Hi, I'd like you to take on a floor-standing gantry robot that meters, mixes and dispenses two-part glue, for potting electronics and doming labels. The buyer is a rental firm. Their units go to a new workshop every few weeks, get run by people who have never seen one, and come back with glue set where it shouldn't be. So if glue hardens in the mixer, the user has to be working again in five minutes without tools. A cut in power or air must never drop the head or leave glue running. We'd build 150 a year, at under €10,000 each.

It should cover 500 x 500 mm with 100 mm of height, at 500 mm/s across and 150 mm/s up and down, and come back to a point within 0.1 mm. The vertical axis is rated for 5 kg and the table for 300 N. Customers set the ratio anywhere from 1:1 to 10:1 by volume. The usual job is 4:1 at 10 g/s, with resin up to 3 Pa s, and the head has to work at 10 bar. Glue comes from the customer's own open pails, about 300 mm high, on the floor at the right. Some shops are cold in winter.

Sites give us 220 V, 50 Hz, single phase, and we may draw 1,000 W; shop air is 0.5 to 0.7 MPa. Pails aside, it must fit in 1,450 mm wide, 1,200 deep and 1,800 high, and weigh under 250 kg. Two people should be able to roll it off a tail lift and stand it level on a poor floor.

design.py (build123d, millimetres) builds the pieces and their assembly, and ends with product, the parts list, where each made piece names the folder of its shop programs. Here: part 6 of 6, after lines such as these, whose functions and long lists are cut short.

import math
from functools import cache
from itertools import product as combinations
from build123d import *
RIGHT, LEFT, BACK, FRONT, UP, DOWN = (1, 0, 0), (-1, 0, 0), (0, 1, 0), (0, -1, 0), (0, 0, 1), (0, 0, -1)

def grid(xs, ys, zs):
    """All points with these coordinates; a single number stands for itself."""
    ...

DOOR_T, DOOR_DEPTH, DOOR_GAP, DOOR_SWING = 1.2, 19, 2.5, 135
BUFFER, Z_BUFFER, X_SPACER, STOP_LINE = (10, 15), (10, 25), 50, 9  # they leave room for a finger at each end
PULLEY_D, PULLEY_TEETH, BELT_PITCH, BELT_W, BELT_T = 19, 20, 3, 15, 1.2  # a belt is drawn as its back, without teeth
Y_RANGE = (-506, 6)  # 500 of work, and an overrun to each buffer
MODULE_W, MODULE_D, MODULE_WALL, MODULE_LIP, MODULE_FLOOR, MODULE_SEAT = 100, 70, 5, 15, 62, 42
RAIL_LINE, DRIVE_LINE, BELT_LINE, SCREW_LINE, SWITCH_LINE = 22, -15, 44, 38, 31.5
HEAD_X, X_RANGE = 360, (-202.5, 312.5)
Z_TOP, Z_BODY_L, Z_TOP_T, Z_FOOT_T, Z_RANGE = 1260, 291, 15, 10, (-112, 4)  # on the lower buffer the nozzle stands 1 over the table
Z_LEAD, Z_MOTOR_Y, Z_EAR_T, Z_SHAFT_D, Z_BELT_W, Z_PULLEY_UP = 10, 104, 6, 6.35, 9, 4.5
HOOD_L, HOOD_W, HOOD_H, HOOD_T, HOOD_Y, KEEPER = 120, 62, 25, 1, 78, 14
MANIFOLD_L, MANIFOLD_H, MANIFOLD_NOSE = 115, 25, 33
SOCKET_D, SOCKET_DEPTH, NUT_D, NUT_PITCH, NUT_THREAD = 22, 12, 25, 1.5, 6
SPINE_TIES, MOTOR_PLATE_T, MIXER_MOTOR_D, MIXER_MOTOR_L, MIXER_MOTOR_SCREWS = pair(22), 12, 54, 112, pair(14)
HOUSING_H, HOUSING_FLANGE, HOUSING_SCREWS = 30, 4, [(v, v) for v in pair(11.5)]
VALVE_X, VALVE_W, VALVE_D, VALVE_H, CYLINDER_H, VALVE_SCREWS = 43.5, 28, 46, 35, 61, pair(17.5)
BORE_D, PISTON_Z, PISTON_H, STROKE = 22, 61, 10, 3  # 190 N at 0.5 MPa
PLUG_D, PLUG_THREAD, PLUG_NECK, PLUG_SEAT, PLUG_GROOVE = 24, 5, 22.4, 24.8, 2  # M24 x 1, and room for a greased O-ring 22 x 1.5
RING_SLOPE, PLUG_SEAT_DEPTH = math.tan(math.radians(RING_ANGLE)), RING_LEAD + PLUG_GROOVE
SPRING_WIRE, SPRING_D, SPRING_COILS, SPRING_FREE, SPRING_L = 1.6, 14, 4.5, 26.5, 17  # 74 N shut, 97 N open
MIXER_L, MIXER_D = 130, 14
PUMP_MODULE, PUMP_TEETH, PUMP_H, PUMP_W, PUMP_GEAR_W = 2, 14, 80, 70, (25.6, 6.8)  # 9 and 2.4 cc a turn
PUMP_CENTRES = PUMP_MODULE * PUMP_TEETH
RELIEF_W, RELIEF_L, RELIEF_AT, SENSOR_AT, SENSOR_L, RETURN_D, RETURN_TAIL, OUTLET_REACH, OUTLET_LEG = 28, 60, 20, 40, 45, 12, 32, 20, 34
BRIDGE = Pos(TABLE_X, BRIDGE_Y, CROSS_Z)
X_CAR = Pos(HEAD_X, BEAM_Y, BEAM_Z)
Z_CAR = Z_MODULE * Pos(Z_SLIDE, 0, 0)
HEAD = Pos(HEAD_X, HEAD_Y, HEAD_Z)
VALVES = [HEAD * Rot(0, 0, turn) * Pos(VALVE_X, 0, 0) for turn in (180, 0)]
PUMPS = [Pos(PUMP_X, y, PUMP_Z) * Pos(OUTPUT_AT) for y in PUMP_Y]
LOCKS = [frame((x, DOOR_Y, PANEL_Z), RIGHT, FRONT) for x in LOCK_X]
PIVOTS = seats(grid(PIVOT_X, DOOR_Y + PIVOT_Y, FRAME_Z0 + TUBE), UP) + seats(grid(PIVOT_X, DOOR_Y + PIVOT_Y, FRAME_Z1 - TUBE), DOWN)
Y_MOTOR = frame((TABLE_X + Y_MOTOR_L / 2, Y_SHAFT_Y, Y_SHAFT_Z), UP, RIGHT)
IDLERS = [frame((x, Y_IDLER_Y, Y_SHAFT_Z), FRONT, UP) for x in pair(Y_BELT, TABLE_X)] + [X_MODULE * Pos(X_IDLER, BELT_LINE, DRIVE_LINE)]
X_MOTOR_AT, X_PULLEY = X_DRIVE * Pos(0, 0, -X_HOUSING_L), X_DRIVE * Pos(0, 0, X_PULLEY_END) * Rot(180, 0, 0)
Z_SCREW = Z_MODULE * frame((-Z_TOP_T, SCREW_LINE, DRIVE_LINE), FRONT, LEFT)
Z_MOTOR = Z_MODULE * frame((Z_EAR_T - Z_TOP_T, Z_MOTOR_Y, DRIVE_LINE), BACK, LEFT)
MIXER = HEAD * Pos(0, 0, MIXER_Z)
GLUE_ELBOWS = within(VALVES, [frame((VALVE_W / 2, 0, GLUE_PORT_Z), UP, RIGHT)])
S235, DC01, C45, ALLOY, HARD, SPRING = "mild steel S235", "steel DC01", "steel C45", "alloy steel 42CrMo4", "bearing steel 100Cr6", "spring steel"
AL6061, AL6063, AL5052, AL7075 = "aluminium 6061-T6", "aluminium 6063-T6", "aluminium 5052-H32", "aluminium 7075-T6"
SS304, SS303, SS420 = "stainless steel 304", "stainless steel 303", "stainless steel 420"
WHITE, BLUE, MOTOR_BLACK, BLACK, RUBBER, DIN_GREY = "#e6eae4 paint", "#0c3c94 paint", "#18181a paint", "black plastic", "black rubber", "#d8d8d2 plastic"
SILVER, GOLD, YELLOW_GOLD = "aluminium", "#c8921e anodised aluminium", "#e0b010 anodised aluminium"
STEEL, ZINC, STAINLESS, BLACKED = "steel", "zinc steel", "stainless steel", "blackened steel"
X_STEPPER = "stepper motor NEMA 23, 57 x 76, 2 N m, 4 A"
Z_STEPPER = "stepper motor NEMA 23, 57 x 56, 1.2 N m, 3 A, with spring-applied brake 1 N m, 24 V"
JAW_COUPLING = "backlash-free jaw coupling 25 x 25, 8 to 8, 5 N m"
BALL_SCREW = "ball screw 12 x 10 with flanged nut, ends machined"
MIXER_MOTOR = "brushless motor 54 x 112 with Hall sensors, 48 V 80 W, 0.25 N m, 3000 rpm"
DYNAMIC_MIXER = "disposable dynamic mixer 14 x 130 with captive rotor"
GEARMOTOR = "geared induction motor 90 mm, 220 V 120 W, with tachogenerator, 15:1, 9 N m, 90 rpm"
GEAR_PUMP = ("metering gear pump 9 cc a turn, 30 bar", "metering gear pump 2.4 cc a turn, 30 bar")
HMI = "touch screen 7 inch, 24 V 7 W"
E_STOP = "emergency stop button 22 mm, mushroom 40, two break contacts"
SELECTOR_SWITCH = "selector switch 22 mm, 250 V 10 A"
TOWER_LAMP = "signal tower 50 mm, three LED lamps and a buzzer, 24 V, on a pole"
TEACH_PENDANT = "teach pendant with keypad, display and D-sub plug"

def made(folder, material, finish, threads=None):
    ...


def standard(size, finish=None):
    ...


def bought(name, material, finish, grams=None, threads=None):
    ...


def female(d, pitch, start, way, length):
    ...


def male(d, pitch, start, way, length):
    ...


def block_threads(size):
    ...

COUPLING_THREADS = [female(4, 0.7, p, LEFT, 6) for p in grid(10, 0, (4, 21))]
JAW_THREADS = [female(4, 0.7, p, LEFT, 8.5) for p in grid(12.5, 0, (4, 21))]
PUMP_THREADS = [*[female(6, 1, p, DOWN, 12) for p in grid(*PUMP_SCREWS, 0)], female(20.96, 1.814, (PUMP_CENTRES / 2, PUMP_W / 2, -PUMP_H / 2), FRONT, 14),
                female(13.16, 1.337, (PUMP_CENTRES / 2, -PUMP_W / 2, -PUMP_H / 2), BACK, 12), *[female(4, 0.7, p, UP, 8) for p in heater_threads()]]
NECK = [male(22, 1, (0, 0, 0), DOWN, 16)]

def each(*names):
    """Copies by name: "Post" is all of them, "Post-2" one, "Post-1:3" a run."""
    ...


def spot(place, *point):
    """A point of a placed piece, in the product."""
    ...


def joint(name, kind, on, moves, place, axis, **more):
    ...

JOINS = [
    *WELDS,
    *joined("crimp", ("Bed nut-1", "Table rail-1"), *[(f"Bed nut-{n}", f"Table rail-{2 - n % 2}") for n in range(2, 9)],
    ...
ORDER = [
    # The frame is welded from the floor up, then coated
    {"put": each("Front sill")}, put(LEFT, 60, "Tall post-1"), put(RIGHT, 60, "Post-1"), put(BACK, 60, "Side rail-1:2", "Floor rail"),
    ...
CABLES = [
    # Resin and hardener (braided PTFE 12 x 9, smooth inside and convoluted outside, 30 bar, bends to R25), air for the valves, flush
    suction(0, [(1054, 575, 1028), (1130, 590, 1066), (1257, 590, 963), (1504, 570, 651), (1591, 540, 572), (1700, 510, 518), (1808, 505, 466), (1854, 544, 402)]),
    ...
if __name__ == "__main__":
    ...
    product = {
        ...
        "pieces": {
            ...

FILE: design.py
            "Home flag": made("home_flag", SS304, STAINLESS),
            "Z flag": made("z_flag", SS304, STAINLESS),
            "Flag screw": standard("ISO7380 M3x6"),
            # Bridge and X axis
            "Cross plate": made("cross_plate", AL6061, GOLD),
            "Cross plate screw": standard("ISO4762 M5x12"),
            "Anchor screw": standard("ISO4762 M5x30"),
            "Upright shoe": made("upright_shoe", AL6061, GOLD),
            "Shoe screw": standard("ISO4762 M8x40"),
            "Upright screw": standard("ISO4762 M8x40"),
            "Shoe dowel": standard("ISO2338 5x12"),
            "Shoe pin": bought("diamond locating pin 5 m6 x 12, hardened and ground", HARD, STEEL),
            "Left upright": made("left_upright", AL6061, SILVER),
            "Right upright": made("right_upright", AL6061, SILVER),
            "Upright cheek": made("upright_cheek", AL6061, GOLD),
            "Cheek screw": standard("ISO10642 M5x16"),
            "Upright dowel": standard("ISO2338 5x12"),
            "Upright pin": bought("diamond locating pin 5 m6 x 12, hardened and ground", HARD, STEEL),
            "Beam": made("beam", AL6063, SILVER),
            "Left end block": made("left_end_block", AL6061, SILVER),
            "Right end block": made("right_end_block", AL6061, SILVER),
            "Beam screw": standard("ISO4762 M5x30"),
            "End block screw": standard("ISO4762 M6x55"),
            "X rail": bought("profile rail HGR15 x 650", HARD, STEEL),
            "X rail screw": standard("ISO4762 M4x16"),
            "X drive housing": made("x_drive_housing", AL6061, SILVER),
            "X bearing inner": standard("BEARING 608"),
            "X bearing outer": standard("BEARING 608"),
            "X bearing sleeve": bought("spacer sleeve 8.1 x 11 x 14", S235, ZINC),
            "X drive shaft": made("x_drive_shaft", C45, BLACKED),
            "X shim": bought("shim ring DIN 988 8 x 11 x 0.5", SPRING, STEEL),
            "X coupling": bought(JAW_COUPLING, AL7075, SILVER, threads=JAW_THREADS),
            "X coupling screw": standard("ISO4026 M4x5, thread lock"),
            "X motor": bought(X_STEPPER, S235, MOTOR_BLACK, 830),
            "X motor rotor": bought(X_STEPPER, C45, STEEL, 270),
            "X motor screw": standard("ISO4762 M4x60"),
            "X pulley": bought("toothed pulley HTD 3M, 20 teeth, 15 wide, bore 8", AL6061, SILVER, threads=[female(4, 0.7, (9, 0, 3.5), LEFT, 5)]),
            "X pulley screw": standard("ISO4026 M4x5, thread lock"),
            "X belt": bought("toothed belt HTD 3M, 3 mm pitch, 15 wide, steel cords, by the metre", "TPU", RUBBER),
            "Beam cover": made("beam_cover", AL6063, SILVER),
            "Beam cover screw": standard("ISO7380 M4x10", BLACKED),
            "Y chain bracket": made("y_chain_bracket", S235, MOTOR_BLACK),
            "Hose clip": bought("P-clip 25", "PA6", BLACK),
            "Hose clip screw": standard("ISO7380 M4x8, thread lock"),
            "Y bracket screw": standard("ISO7380 M4x10, thread lock"),
            "Y cable chain": bought("cable chain 14 x 31, with end brackets", "PA6", BLACK),
            "Y chain screw": standard("ISO7380 M4x8"),
            "X cable chain": bought("cable chain 14 x 31, with end brackets", "PA6", "#2c2c30 plastic"),
            "X chain screw": standard("ISO7380 M4x8"),
            # Carriage and Z axis
            "X guide block": bought("guide block HGH15CA for profile rail 15", HARD, STEEL, 180, block_threads(15)),
            "X carriage": made("x_carriage", AL6061, SILVER),
            "X stop spacer": bought("hexagon spacer M4 x 50, male and female, thread lock", S235, ZINC, threads=[male(4, 0.7, (0, 0, 0), DOWN, 8), female(4, 0.7, (0, 0, X_SPACER), DOWN, 10)]),
            "X buffer": bought("polyurethane buffer 10 x 15 on an M4 stud", "TPU", RUBBER, 4, [male(4, 0.7, (0, 0, 0), DOWN, 8)]),
            "Carriage screw": standard("ISO4762 M4x10"),
            "Carriage dowel": standard("ISO2338 5x12"),
            "Carriage pin": bought("diamond locating pin 5 m6 x 12, hardened and ground", HARD, STEEL),
            "Z body": made("z_body", AL6063, SILVER),
            "Z dowel": standard("ISO2338 5x12"),
            "Z body screw": standard("ISO7380 M5x20"),
            "Z rail": bought("profile rail HGR15 x 250", HARD, STEEL),
            "Z rail screw": standard("ISO4762 M4x16"),
            "Z foot plate": made("z_foot_plate", AL6061, SILVER),
            "Z foot buffer": bought("polyurethane buffer 10 x 25 on an M4 stud", "TPU", RUBBER, 5, [male(4, 0.7, (0, 0, 0), DOWN, 8)]),
            "Z foot screw": standard("ISO4762 M5x16"),
            "Z top plate": made("z_top_plate", AL6061, SILVER),
            "Z top screw": standard("ISO4762 M5x20"),
            "Ball screw": bought(BALL_SCREW, HARD, STEEL, threads=[male(8, 1, (0, 0, Z_PULLEY_UP), DOWN, 5)]),
            "Ball nut": bought(BALL_SCREW, HARD, STEEL),
            "Fixed bearing inner": standard("BEARING 698"),
            "Fixed bearing outer": standard("BEARING 698"),
            "Floating bearing inner": standard("BEARING 626"),
            "Floating bearing outer": standard("BEARING 626"),
            "Screw circlip": bought("circlip DIN 471 6 x 0.7", SPRING, BLACKED),
            "Keeper washer": bought("large washer 4.3 x 12 x 1", S235, ZINC),
            "Keeper screw": standard("ISO7380 M4x8, thread lock"),
            "Z shim": bought("shim ring DIN 988 8 x 11 x 0.5", SPRING, STEEL),
            "Z lock nut": standard("ISO4035 M8x1, thread lock"),
            "Z pulley": bought("toothed pulley HTD 3M, 20 teeth, 9 wide, bore 6.35", AL6061, SILVER, threads=[female(3, 0.5, (9, 0, 3), LEFT, 5.8)]),
            "Z pulley screw": standard("ISO4026 M3x5, thread lock"),
            "Z belt": bought("toothed belt HTD 192-3M-9, 3 mm pitch", "rubber CR", RUBBER),
            "Z motor": bought(Z_STEPPER, S235, MOTOR_BLACK, 950),
            "Z motor rotor": bought(Z_STEPPER, C45, STEEL, 180),
            "Z motor screw": standard("ISO7380 M4x18"),
            "Z motor nut": standard("ISO10511 M4"),
            "Hood post": bought("hexagon spacer M3 x 24, male and female", "brass C360", "brass", threads=[male(3, 0.5, (0, 0, 0), DOWN, 6), female(3, 0.5, (0, 0, HOOD_H - HOOD_T), DOWN, 8)]),
            "Belt hood": made("belt_hood", SS304, STAINLESS),
            "Hood screw": standard("ISO7380 M3x6"),
            "Z cover": made("z_cover", AL6063, SILVER),
            "Z cover screw": standard("ISO7380 M4x10", BLACKED),
            "X chain bracket": made("x_chain_bracket", S235, MOTOR_BLACK),
            "Junction box": bought("junction box with nine keyed M8 sockets, 18 poles through, 5 A", "ABS", "white plastic", 70),
            "Box screw": standard("ISO7380 M4x10"),
            # Slide and mixing head
            "Z guide block": bought("guide block HGH15CA for profile rail 15", HARD, STEEL, 180, block_threads(15)),
            "Nut block": made("nut_block", AL6061, SILVER),
            "Ball nut screw": standard("ISO4762 M4x16"),
            "Z slide": made("z_slide", AL6061, SILVER),
            "Z buffer": bought("polyurethane buffer 10 x 25 on an M4 stud", "TPU", RUBBER, 5, [male(4, 0.7, (0, 0, 0), DOWN, 8)]),
            "Slide screw": standard("ISO4762 M4x10"),
            "Nut block screw": standard("ISO4762 M5x12"),
            "Slide dowel": standard("ISO2338 5x12"),
            "Slide pin": bought("diamond locating pin 5 m6 x 12, hardened and ground", HARD, STEEL),
            "Head plate": made("head_plate", AL6061, GOLD),
            "Head plate screw": standard("ISO7380 M5x20"),
            "Head spine": made("head_spine", AL6061, "#8a8c88 paint"),
            "Spine screw": standard("ISO4762 M5x16", BLACKED),
            "Spine tie": standard("ISO4762 M4x12"),
            "Manifold": made("manifold", AL6061, SILVER, [female(NUT_D, NUT_PITCH, (0, 0, -MANIFOLD_H), UP, NUT_THREAD)]),
            "Flush elbow": bought("compression elbow M6 for hose 4, with check valve, 30 bar", "brass C360", "chrome", threads=[male(6, 1, (0, 0, 0), DOWN, 5)]),
            "Shaft seal": bought("PTFE-faced FKM rotary lip seal 5 x 9 x 3, steel-cased, 20 bar", "rubber FKM", RUBBER),
            "Mixer housing": made("mixer_housing", AL6061, SILVER),
            "Housing screw": standard("ISO4762 M3x10"),
            "Mixer bearing inner": standard("BEARING 686"),
            "Mixer bearing outer": standard("BEARING 686"),
            "Mixer snap ring": bought("snap ring SB 13 x 0.8 for a bore", SPRING, BLACKED),
            "Mixer shaft": made("mixer_shaft", SS420, STAINLESS),
            "Mixer shim": bought("spacer ring 6 x 8 x 3", SPRING, STEEL),
            "Mixer coupling": bought("beam coupling 20 x 25, 6 to 8", AL7075, SILVER, threads=COUPLING_THREADS),
            "Mixer coupling screw": standard("ISO4026 M4x5, thread lock"),
            "Mixer motor plate": made("mixer_motor_plate", AL6061, SILVER),
            "Mixer motor": bought(MIXER_MOTOR, S235, MOTOR_BLACK, 780, [female(4, 0.7, p, UP, 8) for p in grid(MIXER_MOTOR_SCREWS, MIXER_MOTOR_SCREWS, 0)]),
            "Mixer motor rotor": bought(MIXER_MOTOR, C45, STEEL, 270),
            "Mixer motor screw": standard("ISO4762 M4x12"),
            "Mixer tube": bought(DYNAMIC_MIXER, "PP", "#ecd3d8 plastic"),
            "Mixer rotor": bought(DYNAMIC_MIXER, "acetal (POM)", "#d8788c plastic"),
            "Mixer seal": bought("O-ring 18.5 x 2, EPDM, changed with the mixer", "rubber EPDM", RUBBER),
            "Mixer nut": made("mixer_nut", SS303, STAINLESS, [male(NUT_D, NUT_PITCH, (0, 0, 0), DOWN, NUT_THREAD)]),
            "Valve seat": made("valve_seat", "PTFE", "white plastic"),
            "Seat seal": bought("O-ring 13 x 1.5, FFKM", "rubber FKM", RUBBER),
            "Valve body": made("valve_body", AL6061, SILVER),
            "Valve screw": standard("ISO4762 M4x25"),
            "Rod seal": bought("PTFE-faced FKM lip seal 5 x 9 x 3", "rubber FKM", RUBBER),
            "Gland ring": made("gland_ring", "brass C360", "brass"),
            "Valve cylinder": made("valve_cylinder", AL6061, YELLOW_GOLD, [female(PLUG_D, 1, (0, 0, CYLINDER_H - PLUG_SEAT_DEPTH), DOWN, PLUG_THREAD + 2)]),
            "Cylinder screw": standard("ISO4762 M4x25"),
            "Valve rod": made("valve_rod", SS303, STAINLESS, [male(4, 0.7, (0, 0, PISTON_Z + 8), DOWN, 6.5)]),
            "Valve piston": made("valve_piston", "brass C360", "brass", [female(4, 0.7, (0, 0, 0), UP, PISTON_H)]),
            "Piston seal": standard("ORING 18.5x2"),
            "Valve spring": made("valve_spring", SPRING, STEEL),
            "Cylinder plug": made("cylinder_plug", AL6061, YELLOW_GOLD, [male(PLUG_D, 1, (0, 0, -PLUG_SEAT_DEPTH), DOWN, PLUG_THREAD)]),
            "Plug seal": standard("ORING 22x1.5"),
            "Glue elbow": bought("compression elbow M10 x 1 for hose 12", "brass C360", "chrome", threads=[male(10, 1, (0, 0, 0), DOWN, 6)]),
            "Air elbow": bought("push-in elbow M5 x 6", "PBT-GF30", BLACK, threads=[male(5, 0.8, (0, 0, 0), DOWN, 4)]),
            # Pumps, air and pail
            "Pump stand": made("pump_stand", AL6061, GOLD),
            "Stand screw": standard("ISO4762 M6x20"),
            "Pump plate": made("pump_plate", AL6061, GOLD),
            "Pump plate screw": standard("ISO4762 M6x25"),
            "Motor post": made("motor_post", AL6061, GOLD),
            "Post screw": standard("ISO4762 M6x20"),
            "Resin pump": bought(GEAR_PUMP[0], ALLOY, STEEL, 3200, PUMP_THREADS),
            "Resin drive gear": bought(GEAR_PUMP[0], HARD, STEEL),
            "Resin idler gear": bought(GEAR_PUMP[0], HARD, STEEL),
            "Hardener pump": bought(GEAR_PUMP[1], ALLOY, STEEL, 3200, PUMP_THREADS),
            "Hardener drive gear": bought(GEAR_PUMP[1], HARD, STEEL),
            "Hardener idler gear": bought(GEAR_PUMP[1], HARD, STEEL),
            "Pump earth lug": bought("ring terminal M6, 2.5 mm2", "copper", "copper"),
            "Pump screw": standard("ISO4762 M6x20"),
            "Pump coupling": bought("jaw coupling 40 x 55, 12 to 15, keyed, 17 N m", AL6061, SILVER, threads=[female(6, 1, (20, 0, 11), LEFT, 12)]),
            "Pump coupling screw": standard("ISO4026 M6x10, thread lock"),
            "Gearmotor": bought(GEARMOTOR, "aluminium A380", "#55565a paint", 4300),
            "Gearmotor shaft": bought(GEARMOTOR, C45, STEEL, 400),
            "Gearmotor washer": standard("ISO7089 M6"),
            "Gearmotor screw": standard("ISO4762 M6x80"),
            "Inlet elbow": bought("hose elbow G1/2 with union nut for hose 16 x 20 and a branch for hose 12", SS304, STAINLESS, threads=[male(20.96, 1.814, (0, 0, 0), DOWN, 12)]),
            "Relief valve": bought("in-line relief valve G1/4 with swivel nut, gauge port and return for hose 12, PTFE seals, set to 15 bar", SS304, STAINLESS, 380,
                                   [male(13.16, 1.337, (0, 0, 0), DOWN, 10), female(13.16, 1.337, (0, 0, RELIEF_L), DOWN, 11), female(13.16, 1.337, (-RELIEF_W / 2, 0, SENSOR_AT), RIGHT, 9)]),
            "Pressure sensor": bought("pressure transmitter G1/4, 0 to 25 bar, 4 to 20 mA, M12 plug", SS304, STAINLESS, 60, [male(13.16, 1.337, (0, 0, 0), DOWN, 8)]),
            "Outlet elbow": bought("compression elbow G1/4 for hose 12", SS304, STAINLESS, threads=[male(13.16, 1.337, (0, 0, 0), DOWN, 10)]),
            "Pump heater": bought("silicone heater 220 V 60 W with four holes, thermocouple and thermal cut-out", "silicone", "#b5482a plastic"),
            "Heater plate": made("heater_plate", AL5052, SILVER),
            "Heater clip": bought("cable clip for a lead of 5", "PA6", BLACK),
            "Heater screw": standard("ISO7380 M4x12, thread lock"),
            "Solenoid bank": bought("manifold with four 3/2 solenoid valves, 24 V 3 W each, and a through port", AL6061, BLACK, 480),
            "Solenoid screw": standard("ISO4762 M4x25"),
            "Air regulator": bought("filter regulator G1/4 with gauge, pressure switch and foot, 0.5 to 0.7 MPa", "zinc", "#b8bab8 paint", 400),
            "Regulator screw": standard("ISO7380 M4x10"),
            "Flush valve": bought("air-piloted solvent valve, normally shut, PTFE seals, with a checked inlet for purge air and two outlets for hose 4", SS304, STAINLESS, 320),
            "Flush valve screw": standard("ISO7380 M4x10"),
            "Drip tray": bought("stainless container GN 1/4, 100 deep, 2.8 L, punched for two screws", SS304, STAINLESS),
            "Tray washer": bought("EPDM sealing washer 4.1 x 12 x 1.5", "rubber EPDM", RUBBER),
            "Flush vessel": bought("pressure vessel 2 L, 0.8 MPa, with regulator at 0.2 MPa, safety valve at 0.4 MPa, dip tube and float switch", SS304, STAINLESS, 1900),
            "Vessel screw": standard("ISO7380 M4x12, sealed with thread lock"),
            "Pail": bought("stainless pail 300 x 300, 20 L", SS304, STAINLESS, 1900),
            "Wand": made("wand", SS304, STAINLESS),
            "Strainer": bought("suction strainer 30 x 70, mesh 0.4, with a spring clip neck for tube 16", SS304, STAINLESS),
            "Hose clamp": bought("worm hose clamp 16 to 25", SS304, STAINLESS, 15),
            # Console
            "Console shell": made("console_shell", DC01, WHITE),
            "Console side": made("console_side", DC01, WHITE),
            "Hatch side": made("hatch_side", DC01, WHITE),
            "Hatch": made("hatch", DC01, WHITE),
            "Hatch screw": standard("TAPPING 4.2x9.5"),
            "Console bar": made("console_bar", S235, WHITE),
            "Console screw": standard("ISO4762 M6x16"),
            "Touch screen": bought(HMI, "ABS V0", "#45484c plastic", 520),
            "Screen glass": bought(HMI, "glass", "#9cc8ee plastic"),
            "Screen clip": bought("panel clip frame 192 x 138", "PA6", BLACK),
            "Temperature controller": bought("PID temperature controller 48 x 48, 220 V, SSR output", "ABS V0", "#33363a plastic", 150),
            "Controller clip": bought("panel clip frame 45 x 45", "PA6", BLACK),
            "Speed controller": bought("closed-loop motor speed controller 220 V 120 W with run input, instant-stop brake, 0 to 10 V set-point and speed pulse output", "ABS V0", "#33363a plastic", 280),
            "Speed clip": bought("panel clip frame 52 x 81", "PA6", BLACK),
            "Stop button": bought(E_STOP, "PA6", "chrome", threads=NECK),
            "Stop button head": bought(E_STOP, "PC", "#e0302c plastic"),
            "Selector": bought(SELECTOR_SWITCH, "PA6", "chrome", threads=NECK),
            "Selector knob": bought(SELECTOR_SWITCH, "PA6", BLACK),
            "Push button": bought("metal push button 22 mm, 24 V 3 A: start, reset, purge", SS304, STAINLESS, 40, NECK),
            "Ring nut": bought("ring nut M22 x 1", "zinc", ZINC, threads=[female(22, 1, (0, 0, 0), UP, 4)]),
            "Signal tower": bought(TOWER_LAMP, "ABS", "#dcdcd4 plastic", 260),
            "Green lens": bought(TOWER_LAMP, "PC", "#3f9e22 plastic", 35),
            "Amber lens": bought(TOWER_LAMP, "PC", "#e0a818 plastic", 35),
            "Top lens": bought(TOWER_LAMP, "PC", "#fff2b0 plastic", 35),
            "Tower screw": standard("ISO7380 M4x12"),
            "Tower nut": standard("ISO10511 M4"),
            "Pendant holder": made("pendant_holder", S235, WHITE),
            "Holder screw": standard("ISO7380 M4x10"),
            "Pendant": bought(TEACH_PENDANT, "ABS", "#e4e4d0 plastic", 380),
            "Pendant display": bought(TEACH_PENDANT, "glass", "#9aa4a8 plastic"),
            "Pendant plug": bought(TEACH_PENDANT, "PVC", BLACK),
            # Electrical plate
            "Electrical plate": made("electrical_plate", "galvanised steel DX51D", ZINC),
            "Clinch nut": standard("CLINCH M4"),
            "Plate screw": standard("ISO7380 M5x10"),
            "Stepper driver": bought("microstepping driver, 20 to 80 V, 5.6 A", AL6063, MOTOR_BLACK, 280),
            "Mixer driver": bought("brushless motor driver, 48 V, 8 A", AL6063, MOTOR_BLACK, 250),
            "Drive supply": bought("switching supply 220 V to 48 V, 7.3 A, 350 W", AL5052, SILVER, 760),
            "Control supply": bought("switching supply 220 V to 24 V, 4.5 A, 100 W", AL5052, SILVER, 340),
            "Path controller": bought("three-axis dispensing path controller, 24 V", DC01, "#3c4654 paint", 400),
            "Unit screw": standard("ISO7380 M4x6, thread lock"),
            "Wiring duct": bought("slotted wiring duct 36 x 40", "PVC", "#8e9498 plastic"),
            "DIN rail": bought("DIN rail 35 x 7.5", S235, ZINC),
            "Duct screw": standard("ISO7380 M4x6"),
            "Breaker": bought("two-pole circuit breaker C10 with 30 mA residual trip, 220 V", "PA6 V0", DIN_GREY, 220),
            "Contactor": bought("contactor 12 A, coil 24 V", "PA6 V0", DIN_GREY, 330),
            "Safety relay": bought("emergency stop relay with manual reset, 24 V", "PA6 V0", DIN_GREY, 180),
            "PLC": bought("dosing PLC, 24 V, 16 inputs with 2 counters, 16 transistor outputs, 2 analogue inputs, 2 analogue outputs", "PA6 V0", DIN_GREY, 380),
            "Mains terminals": bought("terminal strip 4 mm2, 8 poles at 6.2, with bridges, earth terminal and end plates, 220 V", "PA6 V0", DIN_GREY, 100),
            "Terminal strip": bought("terminal strip 1.5 mm2, 20 poles at 4.2, with earth and screen terminals", "PA6 V0", DIN_GREY, 110),
            "Heater relay": bought("solid-state relay 220 V 10 A", "PA6 V0", BLACK, 120),
            "Earth bar": bought("earth bar, 10 ways", "brass C360", "brass"),
            "Earth lug": bought("ring terminal M4, 2.5 mm2", "copper", "copper"),
            "Earth screw": standard("ISO7380 M4x6"),
            "Standoff": standard("STANDOFF M3x10"),
            "Interface board": made("interface_board", "FR4", "green plastic"),
            "Board screw": standard("ISO7380 M3x6"),
        },
        "bodies": {
            "frame": each("Front sill"),
            "left door": each("Door stud-1", "Panel earth lug-6", "Earth nut-6", "Left door", "Lock barrel-1", "Lock nut-1"),
            "right door": each("Door stud-2", "Panel earth lug-7", "Earth nut-7", "Right door", "Lock barrel-2", "Lock nut-2"),
            "left lock": each("Lock plug-1", "Lock cam-1", "Cam washer-1", "Cam screw-1"),
            "right lock": each("Lock plug-2", "Lock cam-2", "Cam washer-2", "Cam screw-2"),
            "bridge": each("Y guide block", "Idler fork-3", "Idler pin-3", "Idler bearing inner-7:9", "Idler shim-5:6", "Idler clip-5:6", "Fork lock screw-3", "X tension screw",
                "Belt anchor-1:2", "Belt clamp-1:2", "Clamp screw-1:8", "Home switch-2", "Switch screw-3:4", "Home flag-1", "Flag screw-1:2", "Cross plate",
                "Cross plate screw", "Anchor screw", "Upright shoe", "Shoe screw", "Upright screw", "Shoe dowel", "Shoe pin", "Left upright", "Right upright", "Upright cheek", "Cheek screw",
                "Upright dowel", "Upright pin", "Beam", "Left end block", "Right end block", "Beam screw", "End block screw", "X rail", "X rail screw", "X motor",
                "X motor screw", "X drive housing", "X bearing outer", "X belt", "Beam cover", "Beam cover screw", "Y chain bracket", "Hose clip-2", "Hose clip screw-2", "Y bracket screw", "Y chain screw-3:4", "X cable chain",
                "X chain screw-1:2"),
            "y shaft": each("Y motor rotor", "Y coupling", "Y coupling screw", "Y bearing inner", "Bearing sleeve", "Cross shaft", "Y shim", "Y pulley", "Y pulley screw"),
            "left idler": each("Idler bearing outer-1:3"),
            "right idler": each("Idler bearing outer-4:6"),
            "x idler": each("Idler bearing outer-7:9"),
            "carriage": each("Belt anchor-3", "Belt clamp-3", "Clamp screw-9:12", "Home switch-3", "Switch screw-5:6", "Home flag-2", "Flag screw-3:4", "X chain screw-3:4",
                "X guide block", "X carriage", "X stop spacer", "X buffer", "Carriage screw", "Carriage dowel", "Carriage pin", "Z body", "Z body screw", "Z rail",
                "Z rail screw", "Z foot plate", "Z foot buffer", "Z foot screw", "Z top plate", "Z top screw", "Fixed bearing outer", "Floating bearing outer",
                "Keeper washer", "Keeper screw", "Z belt", "Z motor", "Z motor screw", "Z motor nut", "Z dowel", "Hood post", "Belt hood", "Hood screw", "Z cover", "Z cover screw",
                "X chain bracket", "Junction box", "Box screw"),
            "head": each("Z flag", "Flag screw-5:6", "Ball nut", "Z guide block", "Nut block", "Ball nut screw", "Z slide", "Z buffer", "Slide screw",
                "Nut block screw", "Slide dowel", "Slide pin", "Head plate", "Head plate screw", "Head spine", "Spine screw", "Spine tie", "Manifold",
                "Flush elbow", "Shaft seal", "Mixer housing", "Housing screw", "Mixer bearing outer", "Mixer snap ring", "Mixer motor plate", "Mixer motor", "Mixer motor screw",
                "Mixer tube", "Mixer seal", "Mixer nut", "Valve seat", "Seat seal", "Valve body", "Valve screw", "Rod seal", "Gland ring", "Valve cylinder", "Cylinder screw",
                "Valve spring", "Cylinder plug", "Plug seal", "Glue elbow", "Air elbow"),
            "x shaft": each("X motor rotor", "X coupling", "X coupling screw", "X drive shaft", "X bearing inner", "X bearing sleeve", "X shim", "X pulley", "X pulley screw"),
            "z screw": each("Ball screw", "Fixed bearing inner", "Floating bearing inner", "Screw circlip", "Z shim", "Z lock nut", "Z pulley-1", "Z pulley screw-1"),
            "z shaft": each("Z pulley-2", "Z pulley screw-2", "Z motor rotor"),
            "mixer": each("Mixer bearing inner", "Mixer shaft", "Mixer shim", "Mixer coupling", "Mixer coupling screw", "Mixer motor rotor", "Mixer rotor"),
            "valve a": each("Valve rod-1", "Valve piston-1", "Piston seal-1"),
            "valve b": each("Valve rod-2", "Valve piston-2", "Piston seal-2"),
            "resin pump": each("Resin drive gear", "Pump coupling-1", "Pump coupling screw-1", "Gearmotor shaft-1"),
            "resin idler": each("Resin idler gear"),
            "hardener pump": each("Hardener drive gear", "Pump coupling-2", "Pump coupling screw-2", "Gearmotor shaft-2"),
            "hardener idler": each("Hardener idler gear"),
        },
        "joins": JOINS,
        # Casters, fan, buttons, selector and knobs move inside their bought units, and have no joint here
        "joints": [
            joint("y", "slide", "frame", "bridge", BRIDGE, BACK, range=Y_RANGE),
            joint("x", "slide", "bridge", "carriage", X_CAR * Pos(0, MODULE_SEAT, RAIL_LINE), RIGHT, range=X_RANGE),
            joint("z", "slide", "carriage", "head", Z_CAR * Pos(0, MODULE_SEAT, RAIL_LINE), UP, range=Z_RANGE),
            joint("mixer", "hinge", "head", "mixer", HEAD * Pos(0, 0, HOUSING_H), UP),
            joint("valve a", "slide", "head", "valve a", VALVES[0] * Pos(0, 0, PISTON_Z), DOWN, range=(0, STROKE)),
            joint("valve b", "slide", "head", "valve b", VALVES[1] * Pos(0, 0, PISTON_Z), DOWN, range=(0, STROKE)),
            joint("resin pump", "hinge", "frame", "resin pump", PUMPS[0], UP),
            joint("hardener pump", "hinge", "frame", "hardener pump", PUMPS[1], UP),
            joint("resin idler", "hinge", "frame", "resin idler", PUMPS[0] * Pos(PUMP_CENTRES, 0, -PUMP_H / 2), UP),
            joint("hardener idler", "hinge", "frame", "hardener idler", PUMPS[1] * Pos(PUMP_CENTRES, 0, -PUMP_H / 2), UP),
            joint("y shaft", "hinge", "frame", "y shaft", Y_MOTOR, RIGHT),
            joint("left idler", "hinge", "frame", "left idler", IDLERS[0], RIGHT),
            joint("right idler", "hinge", "frame", "right idler", IDLERS[1], RIGHT),
            joint("x shaft", "hinge", "bridge", "x shaft", X_PULLEY, BACK),
            joint("x idler", "hinge", "bridge", "x idler", IDLERS[2], BACK),
            joint("z screw", "hinge", "carriage", "z screw", Z_SCREW, UP),
            joint("z shaft", "hinge", "carriage", "z shaft", Z_MOTOR, UP),
            joint("left lock", "hinge", "left door", "left lock", LOCKS[0], BACK, range=(0, 90), holds_by=["Lock plug-1", "Lock barrel-1"]),
            joint("right lock", "hinge", "right door", "right lock", LOCKS[1], FRONT, range=(0, 90), holds_by=["Lock plug-2", "Lock barrel-2"]),
            joint("left door", "hinge", "frame", "left door", PIVOTS[0], DOWN, range=(0, DOOR_SWING), after={"left lock": 90}, holds_by="hand"),
            joint("right door", "hinge", "frame", "right door", PIVOTS[1], UP, range=(0, DOOR_SWING), after={"right lock": 90}, holds_by="hand"),
        ],
        "stops": [
            {"joint": "y", "at": Y_RANGE[0], "between": ["Cross plate-1", "Y buffer-1"]},
            {"joint": "y", "at": Y_RANGE[1], "between": ["Cross plate-1", "Y buffer-2"]},
            {"joint": "x", "at": X_RANGE[0], "between": ["X buffer-1", "Left end block-1"]},
            {"joint": "x", "at": X_RANGE[1], "between": ["X buffer-2", "Right end block-1"]},
            {"joint": "z", "at": Z_RANGE[0], "between": ["Z slide-1", "Z foot buffer-1"]},
            {"joint": "z", "at": Z_RANGE[1], "between": ["Z buffer-1", "Z top plate-1"]},
            {"joint": "left door", "at": 0, "between": ["Left door-1", "Door stop-1"]},
            {"joint": "right door", "at": 0, "between": ["Right door-1", "Door stop-2"]},
            {"joint": "valve a", "at": 0, "between": ["Valve rod-1", "Valve seat-1"]},
            {"joint": "valve b", "at": 0, "between": ["Valve rod-2", "Valve seat-2"]},
            {"joint": "valve a", "at": STROKE, "between": ["Valve piston-1", "Valve cylinder-1"]},
            {"joint": "valve b", "at": STROKE, "between": ["Valve piston-2", "Valve cylinder-2"]},
        ],
        "couples": [
            {"follows": "y shaft", "drive": "y", "ratio": -360 / (PULLEY_TEETH * BELT_PITCH), "between": ["Y pulley-2", "Belt anchor-2"], "belt": "Y belt-2"},
            {"follows": "left idler", "drive": "y shaft", "between": ["Idler bearing outer-2", "Y pulley-1"], "belt": "Y belt-1"},
            {"follows": "right idler", "drive": "y shaft", "between": ["Idler bearing outer-5", "Y pulley-2"], "belt": "Y belt-2"},
            {"follows": "x shaft", "drive": "x", "ratio": -360 / (PULLEY_TEETH * BELT_PITCH), "between": ["X pulley-1", "Belt anchor-3"], "belt": "X belt-1"},
            {"follows": "x idler", "drive": "x shaft", "between": ["Idler bearing outer-8", "X pulley-1"], "belt": "X belt-1"},
            {"follows": "z screw", "drive": "z", "ratio": -360 / Z_LEAD, "between": ["Ball screw-1", "Ball nut-1"], "unit": True},
            {"follows": "z shaft", "drive": "z screw", "between": ["Z pulley-2", "Z pulley-1"], "belt": "Z belt-1"},
            {"follows": "resin idler", "drive": "resin pump", "ratio": -1, "between": ["Resin idler gear-1", "Resin drive gear-1"]},
            {"follows": "hardener idler", "drive": "hardener pump", "ratio": -1, "between": ["Hardener idler gear-1", "Hardener drive gear-1"]},
        ],
        "drives": [
            {"joint": "y", "by": ["Y motor-1", "Y motor rotor-1"], "rated": 120, "peak": 200, "speed": 500},
            {"joint": "x", "by": ["X motor-1", "X motor rotor-1"], "rated": 100, "peak": 170, "speed": 500},
            {"joint": "z", "by": ["Z motor-1", "Z motor rotor-1"], "rated": 300, "peak": 550, "speed": 150, "brake": True},
            {"joint": "mixer", "by": ["Mixer motor-1", "Mixer motor rotor-1"], "rated": 0.25, "peak": 0.6, "speed": 18000},
            {"joint": "resin pump", "by": ["Gearmotor-1", "Gearmotor shaft-1"], "rated": 8, "peak": 9, "speed": 540},
            {"joint": "hardener pump", "by": ["Gearmotor-2", "Gearmotor shaft-2"], "rated": 8, "peak": 9, "speed": 540},
            {"joint": "valve a", "by": ["Valve cylinder-1", "Valve piston-1"], "rated": 170, "peak": 240, "speed": 100},
            {"joint": "valve b", "by": ["Valve cylinder-2", "Valve piston-2"], "rated": 170, "peak": 240, "speed": 100},
        ],
        "tools": [{"on": "Mixer tube-1", "at": spot(MIXER, 0, 0, -MIXER_L), "payload_kg": 5}],
        "springs": [{"copy": f"Valve spring-{k + 1}", "from": [body, spot(VALVES[k], 0, 0, PISTON_Z)], "to": ["head", spot(VALVES[k], 0, 0, PISTON_Z - SPRING_L)]}
                    for k, body in enumerate(("valve a", "valve b"))],
        "slings": [["Y cable chain-1", "frame", "bridge"], ["X cable chain-1", "bridge", "carriage"]],
        "cables": CABLES,
        "order": ORDER,
        # Both wands stand in one pail, as for flushing; at work each stands in the drum of its own component
        "beside": each("Pail", "Wand", "Strainer", "Hose clamp"),
        "carries": [{"on": ["Table skin-1"], "newtons": 300}],
        "tolerances": {"together": [["Z body", "Z top plate"], ["Z body", "Z foot plate"], ["Drive pad", "Y motor mount"], ["Drive pad", "Pillow block"]]},
        "show": [
            {"move": {"y": -380, "x": -150}, "seconds": 1.2},
            {"move": {"z": -110}, "seconds": 0.8},
            {"move": {"valve a": STROKE, "valve b": STROKE}, "light": True, "seconds": 0.2},
            {"move": {"x": 220, "mixer": 1440, "resin pump": 270, "hardener pump": 253}, "seconds": 1.2, "steady": True},
            {"move": {"y": -180, "mixer": 2160, "resin pump": 405, "hardener pump": 380}, "seconds": 0.7, "steady": True},
            {"move": {"x": -150, "mixer": 3600, "resin pump": 675, "hardener pump": 633}, "seconds": 1.2, "steady": True},
            {"move": {"valve a": 0, "valve b": 0}, "seconds": 0.2},
            {"move": {"z": 0}, "seconds": 0.8},
            {"move": {"x": 0, "y": 0}, "seconds": 0.8},
        ],
        "spec": {"grams": 180000, "volts": 220, "watts": 1000, "hot": {"Pump heater-1": 60, "Pump heater-2": 60},
                 "flows": [{"of": glue, "bar": 10, "in": spot(GLUE_ELBOWS[k], 26, 0, 17), "out": spot(MIXER, 0, 0, 3 - MIXER_L), "open": {valve: STROKE}, "shut": {valve: 0}, "bore": 2}
                           for k, (glue, valve) in enumerate((("epoxy resin", "valve a"), ("hardener", "valve b")))]},
    }
